**Background**

Builders of machine-tending cells need a compact pneumatic swivel module. It sits on a handling arm and turns a double gripper, so that the blank and the finished workpiece change places in front of the chuck. The buyer is a specialist maker of gripping equipment that sells through dealers. Dealers stock one version, and their customers set it on site with hand tools.

**Goals**

- Swing 180 degrees, with each end adjustable by 3 degrees either way from outside.
- Give 5 N m at 6 bar and turn at 360 degrees a second between cushioned ends.
- Carry 5 kg in any attitude, with its centre up to 40 mm off the axis and 100 mm in front of the flange, and an inertia up to 0.1 kg m².
- Take an 800 N push along the axis, toward the module.
- Have no play at either end position while air is on.
- Leave a straight passage of at least 15 mm through the axis for the gripper's hoses and cable.
- Report both end positions at 24 V.

**Constraints**

- Size: at most 195 x 90 x 55 mm, without air fittings and leads. Mass: at most 2.1 kg.
- Mounting: two M8 screws 86 mm apart, with 12 H7 centring sleeves.
- Output: four M5 screws on a 37 mm circle, with 8 H7 centring sleeves.
- Air: two M5 ports for 6 mm tube. Position switches: the standard round 4 mm type for C-slots.
- Environment: coolant splash and chips, IP65, 5 to 60 °C.
- Volume: 1,500 a year. Works cost: at most 420 euros, with bought parts and assembly.
- The maker machines metal from bar and profile. New tooling may cost 8,000 euros in all. One fitter assembles each unit at a bench, without selecting or matching parts.

The designer's answer:

**What the gripper asks of the axis**

With the axis level, 5 kg at 40 mm pulls with 49 N x 0.04 m = 2.0 N m. That leaves 3 N m of the 5 to accelerate 0.1 kg m², or 30 rad/s², so the load reaches 360 degrees a second after about 38 degrees. It arrives with ½ x 0.1 x 6.28² = 2 J. The 800 N push and the overhang of 100 mm load the bearings.

**Turning a hollow shaft in a flat body**

1. *Two rack pistons drive one pinion.* At 6 bar a 25 mm bore gives 294 N. Two of them on a pitch radius of 12.5 mm give 7.4 N m. I allow a third for seal and tooth friction, which leaves 200 N each and 5 N m. They push in opposite directions, so while they drive, the pinion feels a couple and no side force. A single piston on the same pinion would need a 35 mm bore. With 14.5 mm below it for the flange and its bearing, and 10.5 mm above, the height becomes 60 mm against 55 allowed.

2. *The passage sets the pinion.* Twenty teeth of module 1.25 leave 2.4 mm of wall between the tooth roots and a 17.1 mm bore. A larger pinion would lengthen the 39.3 mm stroke, and with it the body. Pinion, flange and inner race are one piece of 16MnCr5, case-hardened. The teeth end 4 mm short of the flange, too close for a hob to run out, so they are shaped.

**Stopping the load without adding length**

3. *The dampers ride inside the pistons.* A 12 x 60 mm damper behind each stop face would put the end of the module at 198 mm, over the 195 allowed. Inside the pistons the dampers add nothing, and the adjusters stand out 25 mm. The price is a special damper that works in a pressure chamber. Air pushes its 3.2 mm rod in with 5 N, and a 15 N spring returns it.

4. *Energy.* Over the 10 mm used, the pistons add 2 x 294 N x 0.010 m = 5.9 J. I allow 4 J for speed, or 512 degrees a second, since a user may open the throttles too far, and 2 J for weight. That is 11.9 J. The damper takes 20 J over 13 mm, so 15.4 J over 10 mm. The top speed with throttles wide open must be measured; if it is higher, each port needs a fixed orifice.

5. *Stop and cushion are set separately.* A sleeve, M18x1, is the hard stop; 3 degrees is 0.65 mm of its travel. A screw inside it, M12x1, sets how far the rod is pushed in. With the screw right in, about 1 mm of damper stroke is left, so the sleeve always stops the piston.

6. *Teeth under braking.* At its limit the damper pushes back with 15.4 J / 0.010 m = 1,540 N. The piston's own air accounts for 294 N, and the other 1,246 N passes through the teeth. On 16.5 mm of width with a form factor of 0.32, that is 189 MPa in bending, before the notch at the roots, which are drawn sharp. They need fillets, and their fatigue must be worked out.

**Holding the flange**

7. *The output bearing is built into the flange.* Its 24 balls of 4 mm run on a 52 mm circle at a contact angle of 30 degrees. The push presses the outer ring against a shoulder in the housing: 800 / (24 x sin 30°) = 67 N a ball, before preload. A bought 50 x 65 x 7 bearing would save grinding, but its seat would cut into the rounded edge of the section, and the whole profile would have to grow.

8. *A bought 61805 sits at the mounting face,* 34.4 mm from the balls. The overhung load puts 49 x 109.6 / 34.4 = 156 N on it. Braking loads it more: only one damper works at each end, so its 1,540 N pushes the pinion sideways, about halfway between the bearings, and each takes some 770 N.

9. *One threaded ring preloads both bearings,* at 0.6 N m for about 300 N. This avoids shims and so any matching at the bench. Retaining compound locks it.

**Getting air to four chambers from two ports**

10. Each port feeds the chamber behind it and the opposite end of the other bore. The long way runs through two 3.2 mm galleries extruded in the housing; drilled, they would be 40 diameters deep. Cross drillings and milled channels in the port cover swap the sides. At 80 mm/s a piston draws air through its 2.4 mm way at 491 x 80 / 4.5 = 8.7 m/s.

**Switches and hoses**

11. Both long sides have two C-slots. The two switches sit on the sloped side, and each senses its own magnet in the near piston. Both pistons are the same piece, so the far one carries two idle magnets. The leads end in M8 plugs on the fixed side. Only the user's hoses and cable cross the joint, through the bore. Two banjo throttles meter the exhaust.

**Making it**

- Housing: 6063-T6 profile, sawn, faced, bored, honed and hard anodised. One die serves all 1,500, and the section brings slots and galleries with it.
- Covers: 6061-T6, milled from flat bar and anodised.
- Pistons: 42CrMo4, turned, with induction-hardened teeth, ground.
- Outer ring: 100Cr6, turned, hardened and ground.
- Preload ring: stainless 303, since it faces coolant.
- Sleeves and stroke screws: 42CrMo4. Nuts and damper retainers: free-cutting steel.
- Ball cage, bearing cap, guide bands and magnet holders: turned from PA6 or acetal, which saves four moulds.
- Bought: dampers, 61805, balls, seals, throttles, switches, magnets and screws. The piston seals and the flange seal are moulded to drawing, so their moulds count against the tooling budget.

**Assembling it**

1. Fit the seat O-rings, plugs and dowels to the housing.
2. Build up the pistons and slide them in to gauged depths.
3. With the flange side up, press in the outer ring, then add cage and balls, pinion, seal and cap.
4. Hold the pinion with a plate, turn the housing over, and fit the 61805 on its preload ring.
5. Screw on the port cover, then the adjuster cover with its sleeves and screws.
6. Fit throttles and switches, then set both ends and both dampers.

For service, prop the load and vent the air. Once the check valves named below are in, their hand vents must be opened too, since the valves keep the bores under pressure. Only then the adjuster cover comes off with four screws and gives access to the dampers. The pistons come out only after the pinion. Two holes, closed by set screws, let a drift push out the large bearing ring.

**Check against the brief**

- Swing and adjustment: met, 180 degrees; each sleeve can go out 3.5 degrees before its head meets the cover, and in 3.4 before its thread reaches the O-ring seat. Spanners of 24 and 15 mm set it, and a 6 mm key sets the damper.
- Torque: 5 N m by calculation; the friction allowance is to be tested.
- Speed and cushioning: 80 mm/s is 367 degrees a second; 11.9 J against 15.4 J. To be tested with the special damper.
- Payload: 2.0 N m of weight against 5 N m; bearing life to be tested.
- Push of 800 N: carried by the output bearing and its shoulder, at most 92 N a ball with preload, against some 900 by ISO 76; to be tested. A pull goes through the 61805, which takes 650 N axially, so only about 350 N is left beside the preload.
- No play at the ends: met. One piston rests on its sleeve, and the other holds the teeth closed with 200 N x 12.5 mm = 2.5 N m against 2.0.
- Passage: met, 17.1 mm against 15.
- End signals: provided; switching points to be tested.
- Size: met, 176 x 79 x 53 mm with a stop sleeve right out, against 195 x 90 x 55; 3 mm of the height are the centring sleeves on the mounting face.
- Mass: estimated at 1.8 to 1.9 kg, to be weighed.
- Ports and switches: met, two M5 ports and C-slots of 4.2 mm for the 4 mm switches.
- Mounting and output: screws and seats as given. Two 12 mm centring sleeves sit in the mounting face, since one alone would let the module turn about it by the play of the other screw. Two of 8 mm for the flange are to go loose into the box, to be fitted with the gripper; they aren't in the model yet.
- IP65: to be tested. At 60 °C the outer ring keeps 0.05 - 0.026 = 0.024 mm of its press fit, which tolerances must not use up. The bearing preload at 5 and 60 °C is still to be worked out.
- Cost and tooling: not costed, and the check valves named below add to the cost. Quotes are needed to compare with 420 euros a unit and 8,000 for tooling. The extruded galleries, bought 61805, shimless preload and turned plastics serve them.

Holding the load when air fails: missed. There is no brake, so a load off the axis can swing, and crush a hand. Before release a pilot-operated check valve with a hand vent must sit at each port and shut the air in. Each valve opens only with pilot air from the other port's hose, and the module has no tap for that. Still to be worked out are a valve that suits an M5 port, its pilot line, and its place beside the throttle. Then a test must show how far the load still moves, between the ends above all. The model still lacks these check valves.

Weak spots still open: between the output bearing's room and each piston bore the wall is down to about 1 mm, and it needs a leak test; if it leaks, the housing must grow into the 2 mm of height left. The damper, the piston seals and the flange seal are made to order, and suppliers must be found.

design.py (build123d, millimetres) builds the pieces and their assembly, and ends with product, the parts list, where each made piece names the folder of its shop programs. Its other words: bodies: what moves as one, the first standing still; joins: how the copies of a body hold; joints: a tree, each at 0 in the pose drawn; flexible: thin and springy; stops: copies that meet at the end of a range; couples: gears, screws, belts and cables; followers: pushed along until they touch; cables: drawn only; order: each copy with the way it comes from, and how far; show: about six seconds of the product at work; stands: false if it is held, hung or bolted down; mounted: what a wall, door or bench holds; part_of: the larger machine; in_place: wound, tied or threaded where it sits; yearly: how many are made in a year; spec: the ratings, loads, sizes and flows of such a product; drives: what moves each axis; tools: tool points with their payload. Part 1 of 2:

FILE: design.py
"""Flat pneumatic swivel module, size 25: two rack pistons turn a hollow pinion through 180 degrees.

 x runs along the pistons toward the adjusters; the sloped side is -y."""
import math

from build123d import *


COARSE = {3: 0.5, 4: 0.7, 5: 0.8, 6: 1.0, 8: 1.25}  # ISO 261 pitches
TAP_DRILL = {3: 2.5, 4: 3.3, 5: 4.2, 6: 5.0, 8: 6.8}
FINE = 1.0  # pitch of the preload ring, the adjusters and the damper retainers
POINT = 140  # point angle of the drills
BREAK = 0.3  # broken edge, least lead-in
LEAD = 0.5  # lead-in for seals and rings

# Housing profile
LENGTH, WIDTH, HEIGHT = 128, 79, 46
FLANGE_PROUD = 4
MID = FLANGE_PROUD + HEIGHT / 2
TOP = FLANGE_PROUD + HEIGHT
BAND = 15  # upright strip of the sloped side
SLOPE = 20
SLOPE_ROUND = 3
FLAT_CHAMFER = 2.5
SLOT_D, SLOT_MOUTH, SLOT_Y, SLOT_Z = 4.2, 3.2, 36.5, 9  # C-slot for round 4 mm switches
SLOT_LIP = 0.3
BORE_D, BORE_Y = 25, 20.5
GALLERY_D, GALLERY_Y, GALLERY_Z = 3.2, 22.8, 17.6  # extruded air galleries; each crosses the foot of a direct port, under three whole turns of its thread
BORE_RING, BORE_RING_SEAT = (26, 1), (28.1, 0.75)  # O-ring: bore, cord; seat: across, deep
# Round its window each bore is relieved: a piston seal stands 0.3 proud, passes 0.05 clear of the window's edge, and is closed by a ramp.
WINDOW_R, WINDOW_SHIFT, WINDOW_L, RAMP_ANGLE, RAMP_RISE = 12.6, 0.5, 23.2, 30, 1

# Holes of the housing; depths are (thread, drill)
MOUNT_X, MOUNT_M = 43, 8
MOUNT_SEAT, MOUNT_STEP = (12, 3.6), (10.5, 6.5)  # 12 H7 seat of a standard centring sleeve; head of an M6 through-bolt
DRIFT_X, DRIFT_M, DRIFT_DEPTHS, DRIFT_D, DRIFT_SCREW_L = 27.5, 5, (7, 32), 3.3, 5
DIRECT_X, DIRECT_M, DIRECT_DEPTHS = 41, 4, (6.6, 8)
DIRECT_SEAT = (9.6, 1.5)  # with the plug out, it takes an O-ring 5.5 x 2 for a connection without hose
DIRECT_PLUG_L, DIRECT_PLUG_HEAD = 4, (8.4, 1.4)
DIRECT_RING, DIRECT_RING_GROOVE = (4, 1), (6.6, 0.75)  # under the head of the plug
SMALL_AT, SMALL_M, SMALL_DEPTHS = (35.5, 9.7), 3, (5, 7)
OPTION_PITCH, OPTION_M, OPTION_DEPTHS = (54, 44), 4, (6, 7.5)
SIDE_PITCH, SIDE_M, SIDE_DEPTHS = (2 * MOUNT_X, 32), 6, (9, 11.5)  # third mounting face
INDEX_Y, INDEX_DEPTH = 34, 0.3  # tick that marks the middle of the swing
LABEL_SIZE, LABEL_T, LABEL_PLAY = (44.5, 12), 0.3, 0.4

# Covers
COVER_T, COVER_INSET = 11, 0.2
NOTCH_W, NOTCH_ROUND = 5, 0.8
SCREW_PITCH, SCREW_M, SCREW_L, SCREW_DEPTHS = (60, 34), 5, 16, (12, 14)
SCREW_CLEAR, SCREW_SEAT = 5.5, (9, 5.3)
DOWEL_Y, DOWEL_Z, DOWEL_D, DOWEL_L, DOWEL_IN = 10, -17, 3, 8, 5
DOWEL_PRESS, DOWEL_SLIP = (2.98, DOWEL_IN), (3.03, 4)  # reamed holes: across, deep
DOWEL_DRILL, UNDER_REAMER = 2.8, 0.6
GALLERY_RING, GALLERY_RING_SEAT = (4.5, 1), (6.6, 0.75)  # still seals all round a gallery that lies 0.85 off its place
PORT_M, PORT_THREAD = 5, 6
# In the port cover each port reaches the gallery of the other side: by a cross drilling of the plug's tap drill,
# under 12 diameters deep
CROSS_M, CROSS_DEPTH, CROSS_ANGLE, CROSS_L = {-1: 4, 1: 5}, {-1: 8, 1: 6}, {-1: 16, 1: 22}, {-1: 38.5, 1: 48.7}
CROSS_SPOT = (0.2, 1.2)  # spot face: wider than the thread, deep
CROSS_THREAD, CROSS_PLUG_L, CROSS_PLUG_SUNK = 8, 4, 1.4
WAY_D = 2.4  # short air ways from the inner faces
CHANNEL_W, CHANNEL_DEPTH, CHANNEL_GROOVE_W = 2.381, 2.2, 1.587  # each is one cut of a stock end mill
CHANNEL_BEND = 37  # radius of the long channel
CHANNEL_RING = {-1: (21.5, 1), 1: (15.5, 1)}  # O-rings that lie round the channels
HEAD_ROOM = (25, 2.7)  # for the head of a stop sleeve; its floor ends the adjustment at 3.5 degrees over
LINK_D, LINK_W, LINK_DEPTH, LINK_OFFSET, LINK_WAY = 16, 2, 4, 10.2, (22.5, 17.5)  # undercut from the head room to the gallery
SLEEVE_RING, SLEEVE_RING_SEAT = (16, 1.5), (19, 2)

# Gearing
MODULE, TEETH, PRESSURE_ANGLE, BACKLASH = 1.25, 20, 20, 0.04
PITCH_R = MODULE * TEETH / 2
TIP_R, ROOT_R = PITCH_R + MODULE, PITCH_R - 1.25 * MODULE
SWING = 180  # each end can be set 3 degrees either way, 0.65 mm at its stop sleeve
MM_PER_DEGREE = math.radians(PITCH_R)
STROKE = SWING * MM_PER_DEGREE
GEAR_ROOM_D = 28  # the ramps of its windows end short of the seal grooves, even at 3.5 degrees over

# Pinion, from its flange face
CENTRE_BORE = 17.1
FLANGE_D, FLANGE_T = 50, 13
CENTRING = (22.5, 2)
TOOL_CIRCLE, TOOL_M, TOOL_SEAT, TOOL_DEPTHS = 37, 5, (8, 2.5), (9, 10.5)  # 8 H7 seats of standard centring sleeves
AUX_CIRCLE, AUX_ANGLE, AUX_M, AUX_SEAT, AUX_DEPTHS = 30.5, 54, 3, (5, 1), (6, 8)
TEETH_FROM, TEETH_TO, ROOT_ROUND = 17, 37, 1
SHAFT_D = 21  # also the preload thread, M21x1
SHAFT_END = TOP - 0.3  # what turns stays clear of the plate that the module is bolted to
PILOT_BORE, PILOT_PLAY, PILOT_TO = 21.4, 0.03, 43  # centres the preload ring, and keeps the cross load off its thread
PILOT_D = PILOT_BORE - PILOT_PLAY
RELIEF_W, RELIEF_DEPTH = 1.6, 0.7  # thread reliefs

# Output bearing
BALL_D, BALLS, BALL_CIRCLE, BALL_Z = 4, 24, 52, 9.6
TRACK_R, CONTACT_ANGLE = 2.12, 30  # as fitted; this angle takes 0.064 of clearance
TRACK_SHIFT = [(TRACK_R - BALL_D / 2) * f(math.radians(CONTACT_ANGLE)) for f in (math.cos, math.sin)]
INNER_TRACK = (BALL_CIRCLE / 2 + TRACK_SHIFT[0], BALL_Z + TRACK_SHIFT[1])  # centres of the two tracks
OUTER_TRACK = (BALL_CIRCLE / 2 - TRACK_SHIFT[0], BALL_Z - TRACK_SHIFT[1])
RIM_R, MOUTH_R = INNER_TRACK[0] - TRACK_R, OUTER_TRACK[0] + TRACK_R
RING_D, RING_PRESS, RING_FROM, RING_TO, RING_SHOULDER_D = 59, 0.05, 5.5, 12.5, 54  # still tight in a housing 40 K warmer
RING_SHRINK = 0.7 * RING_PRESS  # the press closes the track by this much, so it is ground this much larger
INNER_TRACK_FROM = INNER_TRACK[1] - math.sqrt(TRACK_R**2 - (INNER_TRACK[0] - FLANGE_D / 2) ** 2)
OUTER_TRACK_TO = OUTER_TRACK[1] + math.sqrt(TRACK_R**2 - (RING_SHOULDER_D / 2 - OUTER_TRACK[0]) ** 2)
FLANGE_ROOM_TO = FLANGE_T + 0.5
BIG_RING, BIG_GROOVE_Z = (59, 1.5), 7.8
SEAT_GROOVE_DEPTH, SEAT_GROOVE_W = 1.2, 2
CAGE_ID, CAGE_OD, CAGE_FROM, CAGE_TO, POCKET_D, POCKET_TO = 49.2, 53.2, 8.6, 13.2, 4.2, 11.7  # with room to swell
HORN_D, HORN_TO = 54.6, 10.6  # the horns close each pocket to 3.4 outside and 3 inside, so no ball rolls out
CAP_D, CAP_BORE, CAP_RISE, CAP_EDGE, CAP_WALL = 60, 50.4, 2, 0.6, 1.2
SKIRT_ID, SKIRT_D, SKIRT_L = 57.3, 58.9, 1.4
BARB, BARB_FROM, BARB_LAND = 0.3, 0.7, 0.1  # snaps into a groove of the seat, at 1 % strain
CAP_GROOVE_FROM, CAP_GROOVE_W, CAP_GROOVE_DEPTH = 0.6, 1, 0.4

# Both bearing seals have a steel core and snap into a groove of their outer ring. Their two lips slant outward:
# they shut against water, and lift at a few tenths of a bar to vent what air passes the pistons into the gear room.
LIP_T, LIP_PRESS, RIM_PRESS = 0.25, 0.15, 0.1
FLANGE_SEAL_FROM, FLANGE_SEAL_W, FLANGE_GROOVE_D, FLANGE_LIP_L = 6, 1.1, 56.8, 1.2
RING_SEAL_SUNK, RING_SEAL_W, RING_GROOVE_D, RING_MOUTH_D, RING_LIP_L = 0.8, 0.8, 34.8, 34, 0.9
LIP_SLANT = 35

# Bearing at the mounting face: sealed 61805, and its preload ring.
# The ring turns on its bearing and is tightened to 0.6 N m, without shims: 300 N on both bearings, under half of the 650 N that a 61805 takes axially.
BEARING_ID, BEARING_OD, BEARING_W, BEARING_SPLIT = 25, 37, 7, (28.8, 29.3)
BEARING_Z = 40.5
BEARING_RELIEF = (33, 0.5)
SMALL_RING, SMALL_GROOVE_Z = (37, 1.5), 42.6
NUT_ROOM_D = 38
NUT_D, NUT_T, NUT_SHOULDER_D, NUT_HUB_L = 37.4, 1.7, 28.4, 10
NUT_NOSE_D, NUT_NOSE_L = 24.4, 3  # leads into the bearing, and lengthens the pilot
FIT_PLAY = 0.02  # sliding seats that only centre
NOTCHES, NOTCH_ANGLE, KEY_W, KEY_TO, KEY_DEPTH = 4, 24, 1.6, 12.3, 1.5
HUB_PRESS = 0.015  # the hub is ground to m5

# Rack piston, from its middle; the damper end is +z
PISTON_D, PISTON_L = 24.8, 86.6  # 0.3 clear of the port cover with a stop sleeve right out
RACK_PITCH_LINE = BORE_Y - PITCH_R
RACK_GAPS, RACK_FLAT_L, RACK_FLAT_ROUND = 15, 63, 0.75
BAND_FROM, BAND_GROOVE = 1.5, (22, 4)  # from the end; across, wide
SEAL_FROM, SEAL_GROOVE = 6.7, (19.6, 3.5)
GUIDE_D, GUIDE_W, GUIDE_SLIT, GUIDE_SLIT_ANGLE = 24.94, 3.9, 1.191, 45
SEAL_W, SEAL_PRESS = 2.8, 0.15
RETAINER_M, RETAINER_L, RETAINER_SUNK, RETAINER_AF = 16, 5, 2.5, 10  # the damper's force goes into the piston, not into this thread
RETAINER_THREAD, RETAINER_DEPTH = 9.3, 11.5
DAMPER_HOLE_D, DAMPER_OFFSET = 12.1, 1  # set off from the rack, which leaves 1.4 under its roots
HOLLOW = (16, 11.5)  # lightens the other end
MAGNET_FLOOR, MAGNET_D, MAGNET_T = 8.7, 6, 2  # one magnet points at each switch slot
MAGNET_ANGLE = math.degrees(math.atan2(SLOT_Z, SLOT_Y - BORE_Y))
HOLDER_D, HOLDER_L, HOLDER_PRESS, MAGNET_PRESS = 8, 3, 0.1, 0.1

# Damper, from the face that the retainer clamps
DAMPER_D, DAMPER_L = 12, 60
ROD_D, ROD_OUT, ROD_TIP = 3.2, 12, (4.2, 2)
DAMPER_STROKE = ROD_OUT + 1  # the sleeve is the hard stop, even with the stroke screw right in
PLUNGER, DAMPER_GLAND = (9.5, 3), 6  # plunger and length of the rod guide
ROD_FREE = ROD_OUT + RETAINER_SUNK + RETAINER_L

# Adjusters, from the stop face outward
STOP_X = (PISTON_L + STROKE) / 2
# The cover leaves room for 4.3 mm of the sleeve's thread: 7 kN from the lock nut and 1.6 kN from the damper shear it at 48 MPa.
SLEEVE_M, SLEEVE_HEAD = 18, (23, 3)
HEAD_ROUND = 0.5  # radius under the head
SLEEVE_THREAD_FROM = SLEEVE_HEAD[1] + HEAD_ROUND + RELIEF_W
SLEEVE_NECK_FROM, SLEEVE_NECK_TO = 9.4, 12.8  # plain land for the O-ring
SLEEVE_HEX_FROM, SLEEVE_L, SMALL_AF = 25.5, 30.5, 15
NOSE_BORE_D, NOSE_BORE_TO, STROKE_THREAD_FROM = 10, 12.5, 15.5
STROKE_M, STROKE_L, STROKE_BACK, NOSE_D, NOSE_L = 12, 35, 2, 9.9, 14.5
NOSE_RING, NOSE_GROOVE, NOSE_GROOVE_FROM = (7, 1.5), (7.6, 2), 3
NOSE_LEAD_ANGLE = 20  # ISO 3601-2 lead-in for that O-ring, from the thread's core into the bore
NOSE_LEAD_TO = NOSE_BORE_TO + (STROKE_M - FINE - NOSE_BORE_D) / 2 / math.tan(math.radians(NOSE_LEAD_ANGLE))
SOCKET_AF, SOCKET_DEPTH, SOCKET_DRILLED = 6, 5, 6.5
BIG_NUT_AF, BIG_NUT_L, BIG_NUT_FLANGE = 24, 11.5, (29, 2)
SMALL_NUT_L = 4

# Centring sleeve
CENTRING_BORE, CENTRING_L = 8.2, 6.6

# Throttles, from the cover outward
THROTTLE_WASHER, THROTTLE_D, THROTTLE_BODY_TO, THROTTLE_AF, THROTTLE_HEX_TO, THROTTLE_L = 0.9, 8.2, 14.5, 7.5, 19.3, 21
THROTTLE_STUB, THROTTLE_WAY, OUTLET_AT, OUTLET_D, OUTLET_FROM, OUTLET_TO, TUBE_D = 4, 2.5, 9, 11.4, 9.5, 19, 6
WASHER_PRESS = 0.08

# Magnetic switches and their leads
SWITCH_D, SWITCH_L, SWITCH_RIB, SWITCH_SCREW_AT = 4, 22, 2.8, 19.5
SWITCH_SCREW_M, SWITCH_SCREW_L = 2, 4
SWITCH_LAMP_AT, SWITCH_LAMP = 9, (4, 1.4, 0.3)  # window of its lamp: long, wide, deep
SWITCH_X = {1: 37, -1: -8}  # nose of the switch in the upper and the lower slot
# Each magnet runs toward its switch and stops short of the sensing point, where it gives 4.5 mT.
# That falls under the switch's 3 mT within 8 degrees of the end position, and stays under it for the rest of the swing.
SENSE_AT, MAGNET_SHORT = 5, 8.5  # the sensing point, behind the nose
MAGNET_Z = {slot: round(x + SENSE_AT - slot * (MAGNET_SHORT + STROKE / 2), 1) for slot, x in SWITCH_X.items()}
SWITCH_LIFT = (math.sqrt(SLOT_D**2 - SLOT_MOUTH**2) - math.sqrt(SWITCH_D**2 - SLOT_MOUTH**2)) / 2
LEAD_D = 2.1
PLUG_D, PLUG_GRIP_L, PLUG_L = 9.4, 23, 35  # M8 plug, IEC 61076-2-104
KNURLS, KNURL_D = 24, 0.6
GRIP_RIBS, GRIP_RIB_FROM, GRIP_RIB_PITCH, GRIP_GROOVE = 4, 5.5, 1.8, (6, 0.7)  # grooves of the bend relief: across, wide
PLUG_AT = [((136, -14), 81), ((113, -70), 49)]
TIE_AT, TIE_D, TIE_W = [(123, -30, 16), (82.5, -62.5, 5.5)], 9, 3.6


# Shapes that several pieces use


def cone_height(d, angle=POINT):
    return d / 2 / math.tan(math.radians(angle / 2))


def hole(*steps):
    """A stepped hole that goes down from z = 0; each step is (across, deep)."""
    outline, z = [(0, 0)], 0
    for d, depth in steps:
        outline += [(d / 2, -z), (d / 2, -depth)]
        z = depth
    with BuildPart() as tool:
        with BuildSketch(Plane.XZ):
            Polygon(*outline, (0, -z - cone_height(d)), align=None)
        revolve(axis=Axis.Z)
    return tool.part


def tapped(m, depths, *seats):
    return hole(*seats, (m, depths[0]), (TAP_DRILL[m], depths[1]))


def countersink(d):
    """Breaks the mouth of a hole that goes down from z = 0."""
    with BuildPart() as tool:
        Cone(d / 2 - BREAK, d / 2 + BREAK, 2 * BREAK, align=(Align.CENTER, Align.CENTER, Align.MAX))
    return tool.part


def dowel_hole(reamed):
    return hole(reamed, (DOWEL_DRILL, reamed[1] + UNDER_REAMER))


def section(*points):
    """Half section about z, from (radius, z) corners; a third number is the radius of the arc that leads there."""
    with BuildSketch(Plane.XZ) as sketch:
        with BuildLine():
            for a, b in zip(points, points[1:] + points[:1]):
                if len(b) > 2:
                    RadiusArc(a[:2], b[:2], b[2])
                else:
                    Line(a[:2], b)
        make_face()
    return sketch.sketch


def tube_section(inside, outside, start, end, edge=BREAK):
    """Half section of a ring with four broken edges."""
    r, big = inside / 2, outside / 2
    return section((r + edge, start), (big - edge, start), (big, start + edge), (big, end - edge),
                   (big - edge, end), (r + edge, end), (r, end - edge), (r, start + edge))


def around_hexagon(af, z):
    """What is milled away round a hexagon."""
    with BuildSketch(Plane.XY.offset(z)) as sketch:
        Circle(af)
        RegularPolygon(af / 2, 6, major_radius=False, mode=Mode.SUBTRACT)
    return sketch.sketch


def corner_d(af):
    """Turned size of a hexagon: its corners are just topped."""
    return round(1.13 * af, 1)


def crown(af):
    """Height of the 30 degree chamfer on a hexagon."""
    return (corner_d(af) - af + BREAK) / 2 * math.tan(math.radians(30))


def body_outline(inset):
    """Across the module, in y and z: one side slopes, the other is flat."""
    y, z = WIDTH / 2 - inset, HEIGHT / 2 - inset
    shoulder = -y + (z - BAND / 2) * math.tan(math.radians(SLOPE))
    with BuildSketch() as sketch:
        Polygon((y, z - FLAT_CHAMFER), (y - FLAT_CHAMFER, z), (shoulder, z), (-y, BAND / 2), (-y, -BAND / 2),
                (shoulder, -z), (y - FLAT_CHAMFER, -z), (y, FLAT_CHAMFER - z), align=None)
        fillet([v for v in sketch.vertices() if abs(v.X - shoulder) < 0.01], SLOPE_ROUND)
    return sketch.sketch


def slot_lips(sketch, width):
    return [v for v in sketch.vertices() if abs(abs(abs(v.Y) - SLOT_Z) - width / 2) < 0.01]


def housing_profile():
    """The extruded section, without the piston bores."""
    with BuildSketch() as sketch:
        add(body_outline(0))
        with GridLocations(2 * SLOT_Y, 2 * SLOT_Z, 2, 2):
            Circle(SLOT_D / 2, mode=Mode.SUBTRACT)
        with GridLocations(2 * SLOT_Y + SLOT_D, 2 * SLOT_Z, 2, 2):
            Rectangle(SLOT_D, SLOT_MOUTH, mode=Mode.SUBTRACT)
        fillet([v for v in slot_lips(sketch, SLOT_MOUTH) if abs(v.X) > SLOT_Y + SLOT_MOUTH / 2], SLOT_LIP)
        with Locations((-GALLERY_Y, GALLERY_Z), (GALLERY_Y, GALLERY_Z)):
            Circle(GALLERY_D / 2, mode=Mode.SUBTRACT)
    return sketch.sketch


def cover_outline():
    """The notches let the switches slide into their slots."""
    with BuildSketch() as sketch:
        add(body_outline(COVER_INSET))
        with GridLocations(2 * (SLOT_Y + NOTCH_W), 2 * SLOT_Z, 2, 2):
            SlotCenterToCenter(2 * NOTCH_W, NOTCH_W, mode=Mode.SUBTRACT)
        fillet([v for v in slot_lips(sketch, NOTCH_W) if abs(v.X) > SLOT_Y + 0.1], NOTCH_ROUND)
    return sketch.sketch


def grid(pitch):
    return [(a * pitch[0] / 2, b * pitch[1] / 2) for a, b in ((-1, -1), (-1, 1), (1, 1), (1, -1))]


def facing(at, way):
    """A place whose z points the given way."""
    return Plane(at, z_dir=way).location


def on_end(x, way, spots):
    """Places at (y, z) spots of a face across the module, which looks along way."""
    return [facing((x, y, z), (way, 0, 0)) for y, z in spots]


def cross_spot(side, y):
    """Where the cross drilling from that side passes y, as (y, z)."""
    return y, (WIDTH / 2 - COVER_INSET - side * y) * math.tan(math.radians(CROSS_ANGLE[side]))


def cross_drilling(side):
    """Mouth of a cross drilling in the port cover; it runs up past its own port, toward the other side."""
    slant = math.radians(CROSS_ANGLE[side])
    return facing((-CROSS_DEPTH[side], side * (WIDTH / 2 - COVER_INSET), 0), (0, side * math.cos(slant), -math.sin(slant)))


def channel_line(side):
    """Middle line of the channel from the end of that cross drilling to its gallery, in y and z; the long one bends round the far bore."""
    end = cross_spot(side, side * (WIDTH / 2 - COVER_INSET - CROSS_L[side] * math.cos(math.radians(CROSS_ANGLE[side]))))
    gallery = (-side * GALLERY_Y, GALLERY_Z)
    with BuildLine() as line:
        if side < 0:
            RadiusArc(gallery, end, -CHANNEL_BEND)
        else:
            Line(gallery, end)
    return line.edge()


def round_channel(side, across):
    """Outline of that width round a channel's middle line."""
    with BuildSketch() as sketch:
        SlotArc(channel_line(side), across)
    return sketch.sketch


def magnet_pocket(side):
    """Floor of a magnet's pocket in a piston; its z points at the switch slot."""
    return Rot(0, 0, -side * MAGNET_ANGLE) * facing((-MAGNET_FLOOR, 0, MAGNET_Z[side]), (-1, 0, 0))


SIDES = (-1, 1)
BORES = [(s * BORE_Y, 0) for s in SIDES]
GALLERIES = [(s * GALLERY_Y, GALLERY_Z) for s in SIDES]
DOWELS = [(s * DOWEL_Y, DOWEL_Z) for s in SIDES]
SCREWS = grid(SCREW_PITCH)
MOUNTS = [(s * MOUNT_X, 0) for s in SIDES]
DRIFTS = [(s * DRIFT_X, 0) for s in SIDES]
DIRECTS = [(s * DIRECT_X, s * BORE_Y) for s in SIDES]
SMALLS = [(s * SMALL_AT[0], s * SMALL_AT[1]) for s in SIDES]
LINKS = [(s * BORE_Y, LINK_OFFSET) for s in SIDES]
LINK_WAYS = [(s * LINK_WAY[0], LINK_WAY[1]) for s in SIDES]
CROSS_WAYS = {s: [cross_spot(s, s * BORE_Y), tuple(channel_line(s) @ 1)[:2]] for s in SIDES}  # into its own chamber, and into its channel


# Made pieces


def make_housing():
    """Origin in its middle."""
    face = HEIGHT / 2
    mounting, flange_side = Plane.XY.offset(face), Plane((0, 0, -face), (1, 0, 0), (0, 0, -1))
    with BuildPart() as housing:
        with BuildSketch(Plane.YZ):
            add(housing_profile())
            with Locations(*BORES):
                Circle(BORE_D / 2, mode=Mode.SUBTRACT)
        extrude(amount=LENGTH / 2, both=True)

        # Both ends: O-ring seats, lead-ins for the piston seals, cover screws, dowels
        for way in SIDES:
            with Locations(*on_end(way * LENGTH / 2, way, BORES)):
                Hole(BORE_RING_SEAT[0] / 2, BORE_RING_SEAT[1])
            with Locations(*on_end(way * LENGTH / 2, way, SCREWS)):
                add(tapped(SCREW_M, SCREW_DEPTHS), mode=Mode.SUBTRACT)
            with Locations(*on_end(way * LENGTH / 2, way, DOWELS)):
                add(dowel_hole(DOWEL_PRESS), mode=Mode.SUBTRACT)
        chamfer([e for e in housing.edges().filter_by(GeomType.CIRCLE) if abs(e.radius - BORE_D / 2) < 0.01], LEAD)

        # Relief round the window of each bore, with a ramp at both ends
        ramp_to = WINDOW_L / 2 + RAMP_RISE / math.tan(math.radians(RAMP_ANGLE))
        for side in SIDES:
            y = side * (BORE_Y - WINDOW_SHIFT)
            with BuildSketch(Plane.XZ.offset(-y)):
                Polygon((-ramp_to, 0), (ramp_to, 0), (ramp_to, WINDOW_R - RAMP_RISE), (WINDOW_L / 2, WINDOW_R),
                        (-WINDOW_L / 2, WINDOW_R), (-ramp_to, WINDOW_R - RAMP_RISE), align=None)
            revolve(axis=Axis((0, y, 0), (1, 0, 0)), mode=Mode.SUBTRACT)

        # Room for the pinion, with both bearing seats
        nut_room = BEARING_Z + BEARING_W
        room = [(0, FLANGE_PROUD), (RING_D / 2 + BREAK, FLANGE_PROUD), (RING_D / 2, FLANGE_PROUD + BREAK), (RING_D / 2, RING_TO),
                (RING_SHOULDER_D / 2, RING_TO), (RING_SHOULDER_D / 2, FLANGE_ROOM_TO), (GEAR_ROOM_D / 2, FLANGE_ROOM_TO),
                (GEAR_ROOM_D / 2, BEARING_Z - BEARING_RELIEF[1]), (BEARING_RELIEF[0] / 2, BEARING_Z - BEARING_RELIEF[1]),
                (BEARING_RELIEF[0] / 2, BEARING_Z), (BEARING_OD / 2, BEARING_Z), (BEARING_OD / 2, nut_room),
                (NUT_ROOM_D / 2, nut_room), (NUT_ROOM_D / 2, TOP - BREAK), (NUT_ROOM_D / 2 + BREAK, TOP), (0, TOP)]
        revolve(section(*[(r, z - MID) for r, z in room]), Axis.Z, mode=Mode.SUBTRACT)
        for d, z in ((RING_D, BIG_GROOVE_Z), (BEARING_OD, SMALL_GROOVE_Z)):
            with Locations((0, 0, z - MID)):
                Cylinder(d / 2 + SEAT_GROOVE_DEPTH, SEAT_GROOVE_W, mode=Mode.SUBTRACT)
        with Locations((0, 0, CAP_GROOVE_FROM + CAP_GROOVE_W / 2 - face)):
            Cylinder(RING_D / 2 + CAP_GROOVE_DEPTH, CAP_GROOVE_W, mode=Mode.SUBTRACT)

        # Mounting holes, through, with a seat at each end
        with Locations(mounting, flange_side), Locations(*MOUNTS):
            add(hole(MOUNT_SEAT, MOUNT_STEP, (MOUNT_M, face + 1)), mode=Mode.SUBTRACT)
            add(countersink(MOUNT_SEAT[0]), mode=Mode.SUBTRACT)

        # Mounting face: drift holes, direct air ports, small threads
        with Locations(mounting):
            with Locations(*DRIFTS):
                add(tapped(DRIFT_M, DRIFT_DEPTHS), mode=Mode.SUBTRACT)
                add(hole((DRIFT_D, TOP - RING_TO)), mode=Mode.SUBTRACT)
            with Locations(*DIRECTS):
                add(tapped(DIRECT_M, DIRECT_DEPTHS, DIRECT_SEAT), mode=Mode.SUBTRACT)
            with Locations(*SMALLS):
                add(tapped(SMALL_M, SMALL_DEPTHS), mode=Mode.SUBTRACT)

        # Flange side: threads for add-on modules, and the index tick
        with Locations(flange_side), GridLocations(*OPTION_PITCH, 2, 2):
            add(tapped(OPTION_M, OPTION_DEPTHS), mode=Mode.SUBTRACT)
        with BuildSketch(Plane.XZ.offset(-INDEX_Y)):
            Polygon((-INDEX_DEPTH, -face), (INDEX_DEPTH, -face), (0, INDEX_DEPTH - face), align=None)
        extrude(amount=INDEX_Y - WIDTH / 2, mode=Mode.SUBTRACT)

        # Flat side: mounting threads. Sloped side: recess of the label
        with Locations(*[facing((x, WIDTH / 2, z), (0, 1, 0)) for x, z in grid(SIDE_PITCH)]):
            add(tapped(SIDE_M, SIDE_DEPTHS), mode=Mode.SUBTRACT)
        with BuildSketch(Plane.XZ.offset(WIDTH / 2)):
            SlotOverall(*[size + LABEL_PLAY for size in LABEL_SIZE])
        extrude(amount=-LABEL_T, mode=Mode.SUBTRACT)
    return housing.part


def cover_blank(way):
    """What both covers share. Origin in the middle of the inner face; way is where the outer face lies along x."""
    with BuildPart() as cover:
        with BuildSketch(Plane.YZ):
            add(cover_outline())
        extrude(amount=way * COVER_T)
        chamfer(cover.faces().sort_by(Axis.X)[-1 if way > 0 else 0].edges(), BREAK)
        with Locations(*on_end(way * COVER_T, way, SCREWS)):
            CounterBoreHole(SCREW_CLEAR / 2, SCREW_SEAT[0] / 2, SCREW_SEAT[1])
        with Locations(*on_end(0, -way, DOWELS)):
            add(dowel_hole(DOWEL_SLIP), mode=Mode.SUBTRACT)
    return cover.part


def make_port_cover():
    """Each port feeds the chamber behind it and, through a cross drilling and a channel, the gallery of the other side."""
    with BuildPart() as cover:
        add(cover_blank(-1))
        with Locations(*on_end(-COVER_T, -1, BORES)):
            add(tapped(PORT_M, (PORT_THREAD, COVER_T)), mode=Mode.SUBTRACT)
        for side in SIDES:
            with Locations(cross_drilling(side)):
                add(tapped(CROSS_M[side], (CROSS_THREAD, CROSS_L[side] + LEAD)), mode=Mode.SUBTRACT)
                Hole((CROSS_M[side] + CROSS_SPOT[0]) / 2, CROSS_SPOT[1])
            with Locations(*on_end(0, 1, CROSS_WAYS[side])):
                add(hole((WAY_D, CROSS_DEPTH[side] - LEAD)), mode=Mode.SUBTRACT)
            with BuildSketch(Plane.YZ):
                add(round_channel(side, CHANNEL_W))
            extrude(amount=-CHANNEL_DEPTH, mode=Mode.SUBTRACT)
            with BuildSketch(Plane.YZ):
                add(round_channel(side, GALLERY_RING_SEAT[0]))
                add(round_channel(side, GALLERY_RING_SEAT[0] - 2 * CHANNEL_GROOVE_W), mode=Mode.SUBTRACT)
            extrude(amount=-GALLERY_RING_SEAT[1], mode=Mode.SUBTRACT)
    return cover.part


def make_adjuster_cover():
    """Carries both stop sleeves, and joins each gallery to the chamber beside it."""
    with BuildPart() as cover:
        add(cover_blank(1))
        with Locations(*on_end(0, -1, BORES)):
            CounterBoreHole(SLEEVE_M / 2, HEAD_ROOM[0] / 2, HEAD_ROOM[1])
        with Locations(*on_end(COVER_T, 1, BORES)):
            Hole(SLEEVE_RING_SEAT[0] / 2, SLEEVE_RING_SEAT[1])
        with Locations(*on_end(0, -1, GALLERIES)):
            Hole(GALLERY_RING_SEAT[0] / 2, GALLERY_RING_SEAT[1])
        with Locations(*on_end(0, -1, LINK_WAYS)):
            add(hole((WAY_D, LINK_DEPTH - LEAD)), mode=Mode.SUBTRACT)
        with BuildSketch(Plane.YZ.offset(LINK_DEPTH)):
            with Locations(*[(y, z / 2) for y, z in LINKS]):
                SlotCenterToCenter(LINK_OFFSET, LINK_D, rotation=90)
        extrude(amount=-LINK_W, mode=Mode.SUBTRACT)
    return cover.part


def pinion_teeth():
    """Involute teeth, one of them on +x."""
    alpha = math.radians(PRESSURE_ANGLE)
    base = PITCH_R * math.cos(alpha)

    def flank(r):
        roll = math.acos(min(base / r, 1))
        angle = (math.pi * MODULE / 2 - BACKLASH) / (2 * PITCH_R) + math.tan(alpha) - alpha - math.tan(roll) + roll
        return r * math.cos(angle), r * math.sin(angle)

    with BuildSketch() as tooth:
        with BuildLine():
            curve = Spline(*[flank(base + (TIP_R - base) * (k / 5) ** 1.5) for k in range(6)])
            foot = Line(flank(ROOT_R - LEAD), flank(base))
            mirror([curve, foot], Plane.XZ)
            (x0, y0), (x1, y1) = flank(ROOT_R - LEAD), flank(TIP_R)
            ThreePointArc((x1, y1), (TIP_R, 0), (x1, -y1))
            Line((x0, y0), (x0, -y0))
        make_face()
    with BuildSketch(Plane.XY.offset(TEETH_FROM)) as wheel:
        Circle(ROOT_R)
        with PolarLocations(0, TEETH):
            add(tooth.sketch)
        Circle(SHAFT_D / 2 - LEAD, mode=Mode.SUBTRACT)
    return wheel.sketch


def make_pinion():
    """Output flange, inner race, teeth and hollow shaft in one. Origin in the flange face."""
    bore, shaft, relief = CENTRE_BORE / 2, SHAFT_D / 2, SHAFT_D / 2 - RELIEF_DEPTH
    recess, recess_depth = CENTRING[0] / 2, CENTRING[1]
    with BuildPart() as pinion:
        revolve(section(
            (recess + LEAD, 0), (FLANGE_D / 2 - LEAD, 0), (FLANGE_D / 2, LEAD), (FLANGE_D / 2, INNER_TRACK_FROM),
            (RIM_R, INNER_TRACK[1], TRACK_R), (RIM_R, FLANGE_T - LEAD), (RIM_R - LEAD, FLANGE_T), (shaft + ROOT_ROUND, FLANGE_T),
            (shaft, FLANGE_T + ROOT_ROUND, ROOT_ROUND), (shaft, TEETH_TO), (PILOT_D / 2, TEETH_TO), (PILOT_D / 2, PILOT_TO), (relief, PILOT_TO), (relief, PILOT_TO + RELIEF_W),
            (shaft, PILOT_TO + RELIEF_W), (shaft, SHAFT_END - LEAD), (shaft - LEAD, SHAFT_END), (bore + BREAK, SHAFT_END), (bore, SHAFT_END - BREAK),
            (bore, recess_depth + LEAD), (bore + LEAD, recess_depth), (recess, recess_depth), (recess, LEAD)), Axis.Z)
        extrude(pinion_teeth(), TEETH_TO - TEETH_FROM, dir=(0, 0, 1))
        with PolarLocations(TOOL_CIRCLE / 2, 4):
            add(tapped(TOOL_M, TOOL_DEPTHS, TOOL_SEAT), rotation=(180, 0, 0), mode=Mode.SUBTRACT)
            add(countersink(TOOL_SEAT[0]), rotation=(180, 0, 0), mode=Mode.SUBTRACT)
        with PolarLocations(AUX_CIRCLE / 2, 4, AUX_ANGLE):
            add(tapped(AUX_M, AUX_DEPTHS, AUX_SEAT), rotation=(180, 0, 0), mode=Mode.SUBTRACT)
    return pinion.part


def make_outer_ring():
    """Angular-contact outer ring of the output bearing, drawn free, with the groove of its seal; z as on the pinion."""
    outside, mouth, shoulder = (RING_D + RING_PRESS) / 2, MOUTH_R + RING_SHRINK / 2, (RING_SHOULDER_D + RING_SHRINK) / 2
    groove, groove_to = FLANGE_GROOVE_D / 2, FLANGE_SEAL_FROM + FLANGE_SEAL_W
    with BuildPart() as ring:
        revolve(section(
            (mouth + BREAK, RING_FROM), (outside - BREAK, RING_FROM), (outside, RING_FROM + BREAK), (outside, RING_TO - LEAD),
            (outside - LEAD, RING_TO), (shoulder, RING_TO), (shoulder, OUTER_TRACK_TO), (mouth, OUTER_TRACK[1], TRACK_R),
            (mouth, groove_to), (groove, groove_to), (groove, FLANGE_SEAL_FROM), (mouth, FLANGE_SEAL_FROM), (mouth, RING_FROM + BREAK)), Axis.Z)
    return ring.part


def make_ball_cage():
    """Crown cage, open toward the flange face; z as on the pinion."""
    with BuildPart() as cage:
        revolve(section((CAGE_ID / 2, CAGE_FROM), (HORN_D / 2, CAGE_FROM), (HORN_D / 2, HORN_TO), (CAGE_OD / 2, HORN_TO + (HORN_D - CAGE_OD) / 2),
                        (CAGE_OD / 2, CAGE_TO), (CAGE_ID / 2, CAGE_TO)), Axis.Z)
        with BuildSketch(Plane.XY.offset(CAGE_FROM)):
            with PolarLocations(BALL_CIRCLE / 2, BALLS):
                Circle(POCKET_D / 2)
        extrude(amount=POCKET_TO - CAGE_FROM, mode=Mode.SUBTRACT)
    return cage.part


def make_bearing_cap():
    """Origin on the face that lies on the housing; the skirt points to +z."""
    skirt, barb = SKIRT_D / 2, RING_D / 2 + BARB
    with BuildPart() as cap:
        revolve(section(
            (CAP_BORE / 2, -CAP_RISE), (CAP_BORE / 2 + CAP_WALL, -CAP_RISE), (CAP_D / 2, -CAP_EDGE), (CAP_D / 2, 0), (skirt, 0),
            (skirt, BARB_FROM), (barb, BARB_FROM), (barb, BARB_FROM + BARB_LAND), (skirt, SKIRT_L),
            (SKIRT_ID / 2, SKIRT_L), (SKIRT_ID / 2, 0), (CAP_BORE / 2, 0)), Axis.Z)
    return cap.part


def make_preload_ring():
    """Screws onto the pinion, carries the small bearing and covers it; z as on the pinion."""
    hub, shoulder = (BEARING_ID + HUB_PRESS) / 2, BEARING_Z + BEARING_W
    start, pilot, nose = shoulder - NUT_HUB_L, PILOT_BORE / 2, NUT_NOSE_D / 2
    with BuildPart() as ring:
        revolve(section(
            (pilot + BREAK, start), (nose - BREAK, start), (nose, start + BREAK), (nose, start + NUT_NOSE_L - LEAD), (hub, start + NUT_NOSE_L),
            (hub, shoulder), (NUT_SHOULDER_D / 2, shoulder),
            (NUT_SHOULDER_D / 2, SHAFT_END - NUT_T), (NUT_D / 2, SHAFT_END - NUT_T), (NUT_D / 2, SHAFT_END), (SHAFT_D / 2, SHAFT_END),
            (SHAFT_D / 2, PILOT_TO + LEAD), (pilot, PILOT_TO + LEAD), (pilot, start + BREAK)), Axis.Z)
        with BuildSketch(Plane.XY.offset(SHAFT_END)):
            with PolarLocations(0, NOTCHES // 2, NOTCH_ANGLE, 180):
                SlotOverall(2 * KEY_TO, KEY_W)
        extrude(amount=-KEY_DEPTH, mode=Mode.SUBTRACT)
    return ring.part


def make_rack_piston():
    """Along z, origin in its middle, teeth toward +x."""
    end, r = PISTON_L / 2, PISTON_D / 2
    half = [(r, end - SEAL_FROM - SEAL_GROOVE[1])]
    for start, (d, wide) in ((SEAL_FROM, SEAL_GROOVE), (BAND_FROM, BAND_GROOVE)):
        half += [(r, end - start - wide), (d / 2, end - start - wide), (d / 2, end - start), (r, end - start)]
    half = half[1:] + [(r, end - LEAD), (r - LEAD, end), (0, end)]
    pitch, slant = math.pi * MODULE, math.tan(math.radians(PRESSURE_ANGLE))
    gap = pitch / 4 + BACKLASH / 2
    with BuildPart() as piston:
        revolve(section(*half, *[(x, -z) for x, z in reversed(half)]), Axis.Z)
        with Locations((0, 0, end)):
            Hole(RETAINER_M / 2, RETAINER_THREAD)
            Hole((RETAINER_M - FINE) / 2, RETAINER_DEPTH)
        with Locations((-DAMPER_OFFSET, 0, end)):
            Hole(DAMPER_HOLE_D / 2, RETAINER_SUNK + RETAINER_L + DAMPER_L)
        with Locations(facing((0, 0, -end), (0, 0, -1))):
            Hole(HOLLOW[0] / 2, HOLLOW[1])
        with BuildSketch(Plane.XZ):
            with Locations((RACK_PITCH_LINE + MODULE, 0)):
                RectangleRounded(r, RACK_FLAT_L, RACK_FLAT_ROUND, align=(Align.MIN, Align.CENTER))
            with Locations((RACK_PITCH_LINE, 0)), GridLocations(0, pitch, 1, RACK_GAPS):
                root, tip = -1.25 * MODULE, 1.25 * MODULE
                Polygon((root, -gap - root * slant), (tip, -gap - tip * slant), (tip, gap + tip * slant), (root, gap + root * slant), align=None)
        extrude(amount=r, both=True, mode=Mode.SUBTRACT)
        with Locations(*[magnet_pocket(s) * Pos(0, 0, r - MAGNET_FLOOR) for s in SIDES]):
            Hole(HOLDER_D / 2, r - MAGNET_FLOOR)
    return piston.part


def make_guide_band():
    """Split wear ring; origin in its middle."""
    with BuildPart() as band:
        with BuildSketch():
            Circle(GUIDE_D / 2)
            Circle(BAND_GROOVE[0] / 2, mode=Mode.SUBTRACT)
        extrude(amount=GUIDE_W / 2, both=True)
        with BuildSketch(Plane.YZ):
            Rectangle(GUIDE_SLIT, 3 * GUIDE_W, rotation=GUIDE_SLIT_ANGLE)
        extrude(amount=GUIDE_D, mode=Mode.SUBTRACT)
    return band.part


def make_magnet_holder():
    """Keeps the magnet off the steel of the piston. The magnet pulls both onto the pocket's floor, and the bore shuts them in."""
    with BuildPart() as holder:
        Cylinder((HOLDER_D + HOLDER_PRESS) / 2, HOLDER_L, align=(Align.CENTER, Align.CENTER, Align.MIN))
        chamfer(holder.edges().sort_by(Axis.Z)[0], BREAK)
        with Locations((0, 0, HOLDER_L)):
            Hole((MAGNET_D - MAGNET_PRESS) / 2, MAGNET_T)
    return holder.part


def make_damper_retainer():
    """Threaded ring that clamps the damper on the floor of its hole; a hollow hexagon key goes over the rod to turn it."""
    with BuildPart() as retainer:
        Cylinder(RETAINER_M / 2, RETAINER_L, align=(Align.CENTER, Align.CENTER, Align.MIN))
        chamfer(retainer.edges().filter_by(GeomType.CIRCLE), LEAD)
        with BuildSketch():
            RegularPolygon(RETAINER_AF / 2, 6, major_radius=False)
        extrude(amount=RETAINER_L, mode=Mode.SUBTRACT)
    return retainer.part


def make_stop_sleeve():
    """Hard stop of one piston. Origin in the stop face."""
    head, head_t = SLEEVE_HEAD[0] / 2, SLEEVE_HEAD[1]
    thread, neck, bore = SLEEVE_M / 2, SLEEVE_M / 2 - RELIEF_DEPTH, NOSE_BORE_D / 2
    core = (STROKE_M - FINE) / 2
    with BuildPart() as sleeve:
        revolve(section(
            (bore + BREAK, 0), (head - LEAD, 0), (head, LEAD), (head, head_t), (neck + HEAD_ROUND, head_t), (neck, head_t + HEAD_ROUND, HEAD_ROUND),
            (neck, SLEEVE_THREAD_FROM), (thread, SLEEVE_THREAD_FROM), (thread, SLEEVE_NECK_FROM), (neck, SLEEVE_NECK_FROM), (neck, SLEEVE_NECK_TO),
            (thread, SLEEVE_NECK_TO), (thread, SLEEVE_HEX_FROM), (neck, SLEEVE_HEX_FROM + RELIEF_DEPTH), (neck, SLEEVE_L - crown(SMALL_AF)),
            ((SMALL_AF - BREAK) / 2, SLEEVE_L), (STROKE_M / 2, SLEEVE_L), (STROKE_M / 2, STROKE_THREAD_FROM), (core, STROKE_THREAD_FROM),
            (core, NOSE_LEAD_TO), (bore, NOSE_BORE_TO), (bore, BREAK)), Axis.Z)
        extrude(around_hexagon(SMALL_AF, SLEEVE_HEX_FROM), SLEEVE_L - SLEEVE_HEX_FROM, mode=Mode.SUBTRACT)
    return sleeve.part


def make_stroke_screw():
    """Sets how far the damper rod is pushed in. Origin in the face that the rod meets."""
    nose, thread, groove = NOSE_D / 2, STROKE_M / 2, NOSE_GROOVE[0] / 2
    groove_to = NOSE_GROOVE_FROM + NOSE_GROOVE[1]
    with BuildPart() as screw:
        revolve(section(
            (0, 0), (nose - LEAD, 0), (nose, LEAD), (nose, NOSE_GROOVE_FROM), (groove, NOSE_GROOVE_FROM), (groove, groove_to),
            (nose, groove_to), (nose, NOSE_L), (thread, NOSE_L + thread - nose), (thread, STROKE_L - RELIEF_DEPTH),
            (thread - RELIEF_DEPTH, STROKE_L), (0, STROKE_L)), Axis.Z)
        with Locations((0, 0, STROKE_L)):
            add(hole((SOCKET_AF, SOCKET_DRILLED)), mode=Mode.SUBTRACT)
        with BuildSketch(Plane.XY.offset(STROKE_L)):
            RegularPolygon(SOCKET_AF / 2, 6, major_radius=False)
        extrude(amount=-SOCKET_DEPTH, mode=Mode.SUBTRACT)
    return screw.part


def make_sleeve_nut():
    """Flanged lock nut of a stop sleeve; its face closes the O-ring seat."""
    flange, flange_t = BIG_NUT_FLANGE[0] / 2, BIG_NUT_FLANGE[1]
    corner = corner_d(BIG_NUT_AF) / 2
    with BuildPart() as nut:
        revolve(section(
            (SLEEVE_M / 2, 0), (flange - BREAK, 0), (flange, BREAK), (flange, flange_t - BREAK), (flange - BREAK, flange_t), (corner, flange_t),
            (corner, BIG_NUT_L - crown(BIG_NUT_AF)), ((BIG_NUT_AF - BREAK) / 2, BIG_NUT_L), (SLEEVE_M / 2, BIG_NUT_L)), Axis.Z)
        extrude(around_hexagon(BIG_NUT_AF, flange_t), BIG_NUT_L - flange_t, mode=Mode.SUBTRACT)
    return nut.part


def make_stroke_nut():
    """Thin lock nut of a stroke screw."""
    corner, land = corner_d(SMALL_AF) / 2, (SMALL_AF - BREAK) / 2
    with BuildPart() as nut:
        revolve(section(
            (STROKE_M / 2, 0), (land, 0), (corner, crown(SMALL_AF)), (corner, SMALL_NUT_L - crown(SMALL_AF)),
            (land, SMALL_NUT_L), (STROKE_M / 2, SMALL_NUT_L)), Axis.Z)
        extrude(around_hexagon(SMALL_AF, 0), SMALL_NUT_L, mode=Mode.SUBTRACT)
    return nut.part


def make_centring_sleeve():
    with BuildPart() as sleeve:
        revolve(tube_section(CENTRING_BORE, MOUNT_SEAT[0] - FIT_PLAY, 0, CENTRING_L), Axis.Z)
    return sleeve.part


def make_label():
    with BuildPart() as label:
        with BuildSketch():
            SlotOverall(*LABEL_SIZE)
        extrude(amount=LABEL_T)
    return label.part


# Bought pieces


def make_o_ring(bore, cord):
    with BuildPart() as ring:
        Torus((bore + cord) / 2, cord / 2)
    return ring.part


def make_channel_ring(side):
    """O-ring as it lies against the outer wall of its groove; origin as the port cover's."""
    cord = CHANNEL_RING[side][1]
    path = (Plane.YZ.offset(-GALLERY_RING_SEAT[1] / 2) * round_channel(side, GALLERY_RING[0] + cord)).wire()
    with BuildPart() as ring:
        with BuildSketch(Plane(path @ 0, z_dir=path % 0)):
            Circle(cord / 2)
        sweep(path=path)
    return ring.part


def make_piston_seal():
    """Compact double-acting seal, drawn free; origin in its middle."""
    with BuildPart() as seal:
        with BuildSketch(Plane.XZ):
            with Locations(((BORE_D + SEAL_GROOVE[0]) / 4, 0)):
                RectangleRounded((BORE_D - SEAL_GROOVE[0]) / 2 + 2 * SEAL_PRESS, SEAL_W, 1.1)
        revolve(axis=Axis.Z)
    return seal.part


def make_lip_seal(shaft, groove, wide, lip_l):
    """Rim for a groove, and two thin lips that slant to -z, the outside; drawn free, from the rim's outer face."""
    tip, rim = shaft / 2 - LIP_PRESS, groove / 2 + RIM_PRESS
    heel, rise = tip + lip_l, lip_l * math.tan(math.radians(LIP_SLANT))
    with BuildPart() as seal:
        revolve(section((rim, 0), (rim, wide), (heel, wide), (tip, wide - rise), (tip, wide - rise - LIP_T), (heel, wide - LIP_T),
                        (heel, LIP_T), (tip, LIP_T - rise), (tip, -rise), (heel, 0)), Axis.Z)
    return seal.part


def make_ball():
    with BuildPart() as ball:
        Sphere(BALL_D / 2)
    return ball.part


def make_bearing_inner_ring():
    with BuildPart() as ring:
        revolve(tube_section(BEARING_ID, BEARING_SPLIT[0], 0, BEARING_W, 0.1), Axis.Z)
    return ring.part


def make_bearing_outer_ring():
    """With the room of its balls, and the groove of its seal."""
    inside, outside, groove, mouth = BEARING_SPLIT[1] / 2, BEARING_OD / 2, RING_GROOVE_D / 2, RING_MOUTH_D / 2
    groove_to = BEARING_W - RING_SEAL_SUNK
    with BuildPart() as ring:
        revolve(section((inside, 0), (outside - BREAK, 0), (outside, BREAK), (outside, BEARING_W - BREAK), (outside - BREAK, BEARING_W), (mouth, BEARING_W),
                        (mouth, groove_to), (groove, groove_to), (groove, groove_to - RING_SEAL_W), (inside, groove_to - RING_SEAL_W)), Axis.Z)
    return ring.part


def make_socket_screw(m, length, head, af, socket, lobed=False):
    """head is (across, high), or None for a set screw; a lobed socket is hexalobular, af over its points. Origin under the head."""
    with BuildPart() as screw:
        Cylinder(m / 2, length, align=(Align.CENTER, Align.CENTER, Align.MAX))
        chamfer(screw.edges().sort_by(Axis.Z)[0], 0.12 * m)
        if head:
            Cylinder(head[0] / 2, head[1], align=(Align.CENTER, Align.CENTER, Align.MIN))
            chamfer(screw.edges().sort_by(Axis.Z)[-1], 0.1 * head[1])
        with BuildSketch(Plane.XY.offset(head[1] if head else 0)):
            if lobed:
                Circle(af / 2)
                with PolarLocations(0.55 * af, 6):
                    Circle(0.19 * af, mode=Mode.SUBTRACT)
            else:
                RegularPolygon(af / 2, 6, major_radius=False)
        extrude(amount=-socket, mode=Mode.SUBTRACT)
    return screw.part


def make_port_plug():
    """Sealing screw, with a groove for its O-ring. Origin under the head."""
    with BuildPart() as plug:
        add(make_socket_screw(DIRECT_M, DIRECT_PLUG_L, DIRECT_PLUG_HEAD, 2.5, 1.3))
        with BuildSketch():
            Circle(DIRECT_RING_GROOVE[0] / 2)
            Circle(DIRECT_M / 2, mode=Mode.SUBTRACT)
        extrude(amount=DIRECT_RING_GROOVE[1], mode=Mode.SUBTRACT)
    return plug.part


def make_pin(d, length, edge):
    with BuildPart() as pin:
        Cylinder(d / 2, length, align=(Align.CENTER, Align.CENTER, Align.MIN))
        chamfer(pin.edges().filter_by(GeomType.CIRCLE), edge)
    return pin.part

def make_damper_body():
    """Origin in the face that the retainer clamps."""
    guide, room, floor = ROD_D / 2 + 0.03, PLUNGER[0] / 2 + 0.03, -DAMPER_GLAND - PLUNGER[1] - DAMPER_STROKE
    with BuildPart() as body:
        revolve(section(
            (0, -DAMPER_L), (DAMPER_D / 2 - LEAD, -DAMPER_L), (DAMPER_D / 2, LEAD - DAMPER_L), (DAMPER_D / 2, 0),
            (guide, 0), (guide, -DAMPER_GLAND), (room, -DAMPER_GLAND), (room, floor), (0, floor)), Axis.Z)
    return body.part


def make_damper_rod():
    """Origin as the body's when the rod is right out."""
    tip, foot = ROD_TIP[0] / 2, -DAMPER_GLAND - PLUNGER[1]
    with BuildPart() as rod:
        revolve(section(
            (0, foot), (PLUNGER[0] / 2, foot), (PLUNGER[0] / 2, -DAMPER_GLAND), (ROD_D / 2, -DAMPER_GLAND), (ROD_D / 2, ROD_FREE - ROD_TIP[1]),
            (tip, ROD_FREE - ROD_TIP[1]), (tip, ROD_FREE - LEAD), (tip - LEAD, ROD_FREE), (0, ROD_FREE)), Axis.Z)
    return rod.part


def make_throttle():
    """Banjo throttle along z, from the face of the cover; the outlet points to +x."""
    body, corner = THROTTLE_D / 2, corner_d(THROTTLE_AF) / 2
    outlet = Plane((0, 0, OUTLET_AT), z_dir=(1, 0, 0))
    with BuildPart() as throttle:
        revolve(section(
            (0, -THROTTLE_STUB), (PORT_M / 2 - LEAD, -THROTTLE_STUB), (PORT_M / 2, LEAD - THROTTLE_STUB), (PORT_M / 2, THROTTLE_WASHER),
            (body, THROTTLE_WASHER), (body, THROTTLE_BODY_TO - BREAK), (body - LEAD, THROTTLE_BODY_TO - BREAK), (body - LEAD, THROTTLE_BODY_TO),
            (corner, THROTTLE_BODY_TO), (corner, THROTTLE_HEX_TO - LEAD), (corner - 1, THROTTLE_HEX_TO), (2.7, THROTTLE_HEX_TO + LEAD),
            (2.2, THROTTLE_L), (0, THROTTLE_L)), Axis.Z)
        extrude(around_hexagon(THROTTLE_AF, THROTTLE_BODY_TO + 1), THROTTLE_L, mode=Mode.SUBTRACT)
        with Locations((0, 0, THROTTLE_L)):
            Hole(1.4, LEAD)
            Box(0.7, 2.8, 2.4, mode=Mode.SUBTRACT)
        with BuildSketch(outlet):
            Circle(body - BREAK)
        extrude(amount=OUTLET_FROM)
        with Locations(outlet):
            add(make_pin(OUTLET_D, OUTLET_TO - OUTLET_FROM, 0.8).moved(Pos(0, 0, OUTLET_FROM)))
        with Locations(outlet.offset(OUTLET_TO)):
            add(hole((TUBE_D + 2, 2), (TUBE_D + 3, 3), (TUBE_D, OUTLET_TO - OUTLET_FROM), (THROTTLE_WAY, OUTLET_TO + LEAD)), mode=Mode.SUBTRACT)
        with Locations(facing((0, 0, -THROTTLE_STUB), (0, 0, -1))):
            add(hole((THROTTLE_WAY - 0.1, THROTTLE_STUB + OUTLET_AT + 2)), mode=Mode.SUBTRACT)
    return throttle.part


def make_throttle_washer():
    """Sealing washer, drawn free."""
    with BuildPart() as washer:
        revolve(tube_section(PORT_M, THROTTLE_D, -WASHER_PRESS, THROTTLE_WASHER + WASHER_PRESS, 0.1), Axis.Z)
    return washer.part


def make_release_ring():
    """Origin at the end of the throttle's outlet."""
    bore, stem, rim = TUBE_D / 2 + 0.1, TUBE_D / 2 + 1, OUTLET_D / 2 + BREAK
    with BuildPart() as ring:
        revolve(section((bore, -3), (stem + LEAD, -3), (stem + LEAD, -2), (stem, -2), (stem, LEAD), (rim, LEAD), (rim, 2.1), (rim - 0.7, 2.8), (bore + LEAD, 2.8), (bore, 2.3)), Axis.Z)
    return ring.part


def make_switch():
    """Along z from its nose; the rib, toward +x, stands in the mouth of the slot."""
    with BuildPart() as switch:
        with BuildSketch():
            Circle(SWITCH_D / 2)
            Rectangle(SWITCH_D / 2 + BREAK, SWITCH_RIB, align=(Align.MIN, Align.CENTER))
        extrude(amount=SWITCH_L)
        with Locations(facing((0, 0, SWITCH_SCREW_AT), (1, 0, 0))):
            Hole(SWITCH_SCREW_M / 2)
        with BuildSketch(Plane((SWITCH_D / 2 + BREAK, 0, SWITCH_LAMP_AT), (0, 0, 1), (1, 0, 0))):
            SlotOverall(*SWITCH_LAMP[:2])
        extrude(amount=-SWITCH_LAMP[2], mode=Mode.SUBTRACT)
    return switch.part


def make_plug_grip():
    """Moulded grip of an M8 plug, along z from its tail."""
    big = PLUG_D / 2
    with BuildPart() as grip:
        revolve(section((0, 0), (2, 0), (3.6, 1), (3.6, 4), (3.2, 5), (3.8, 12), (4.1, 13), (4.1, 17), (big - 0.2, 19), (big - 0.2, PLUG_GRIP_L), (0, PLUG_GRIP_L)), Axis.Z)
        with BuildSketch(Plane.XZ):
            with Locations(*[(GRIP_GROOVE[0] / 2, GRIP_RIB_FROM + k * GRIP_RIB_PITCH) for k in range(GRIP_RIBS)]):
                Rectangle(big, GRIP_GROOVE[1], align=(Align.MIN, Align.MIN))
        revolve(axis=Axis.Z, mode=Mode.SUBTRACT)
    return grip.part


def make_plug_coupling():
    """Knurled coupling and M8 thread, with three pins inside; z as on the grip."""
    big, knurl_to, floor = PLUG_D / 2, PLUG_L - 6.5, PLUG_L - 6
    with BuildPart() as coupling:
        revolve(section((0, PLUG_GRIP_L), (big, PLUG_GRIP_L), (big, knurl_to - LEAD), (4, knurl_to), (4, PLUG_L - LEAD),
                        (4 - LEAD, PLUG_L), (2.9, PLUG_L), (2.9, floor), (0, floor)), Axis.Z)
        with BuildSketch(Plane.XY.offset(PLUG_GRIP_L + LEAD)):
            with PolarLocations(big, KNURLS, 180 / KNURLS):
                Circle(KNURL_D / 2)
        extrude(amount=knurl_to - PLUG_GRIP_L, mode=Mode.SUBTRACT)
        with BuildSketch(Plane.XY.offset(floor)):
            with PolarLocations(1.7, 3, 0, 270):
                Circle(0.5)
        extrude(amount=5)
    return coupling.part


def make_cable_tie():
    """Band round the coil, along z, with its head toward +x."""
    with BuildPart() as tie:
        with BuildSketch():
            Circle(TIE_D / 2 + 1)
            with Locations((TIE_D / 2 + 2.5, 0)):
                RectangleRounded(5, 6, 0.8)
            Circle(TIE_D / 2, mode=Mode.SUBTRACT)
        extrude(amount=TIE_W / 2, both=True)
    return tie.part


# Places


def placed(at, z, x):
    return Plane(at, x_dir=x, z_dir=z).location


CENTRE = Pos(0, 0, MID)
PISTONS = [placed((s * STROKE / 2, s * BORE_Y, MID), (1, 0, 0), (0, -s, 0)) for s in SIDES]
ADJUSTERS = [placed((STOP_X, s * BORE_Y, MID), (1, 0, 0), (0, 0, 1)) for s in SIDES]
THROTTLES = [placed((-LENGTH / 2 - COVER_T, s * BORE_Y, MID), (-1, 0, 0), (0, 1, 0)) for s in SIDES]
SWITCHES = [placed((SWITCH_X[s], -SLOT_Y - SWITCH_LIFT, MID + s * SLOT_Z), (1, 0, 0), (0, -1, 0)) for s in (1, -1)]
PLUGS = [placed((*at, PLUG_D / 2), (math.cos(math.radians(way)), math.sin(math.radians(way)), 0), (0, 0, 1)) for at, way in PLUG_AT]
TIE_WAYS = [(1, -0.25, 0), (1, -0.25, 0)]
TIES = [placed(TIE_AT[0], TIE_WAYS[0], (0, 0, 1)), placed(TIE_AT[1], TIE_WAYS[1], (-0.25, -1, 0))]
DAMPER_Z, DAMPER_Y = PISTON_L / 2 - RETAINER_SUNK - RETAINER_L, BORE_Y + DAMPER_OFFSET
ROD_IN = ROD_OUT - STROKE_BACK  # used stroke of a damper


def lead(*points):
    """A switch lead through these points, all on the fixed link."""
    points = [Vector(p) for p in points]
    ways = [(points[min(k + 1, len(points) - 1)] - points[max(k - 1, 0)]).normalized() for k in range(len(points))]
    return {"d": LEAD_D, "finish": "black rubber", "through": [["frame", list(p), list(w)] for p, w in zip(points, ways)]}


def copies(name, first, last=None):
    return [f"{name}-{k}" for k in range(first, (last or first) + 1)]


def thread(male, d, pitch, start, end):
    return {"male": male, "d": d, "pitch": pitch, "from": [0, 0, start], "to": [0, 0, end]}


if __name__ == "__main__":
    piston, band, piston_seal = make_rack_piston(), make_guide_band(), make_piston_seal()
    retainer, holder, magnet = make_damper_retainer(), make_magnet_holder(), make_pin(MAGNET_D, MAGNET_T, 0.15)
    damper, rod = make_damper_body(), make_damper_rod()
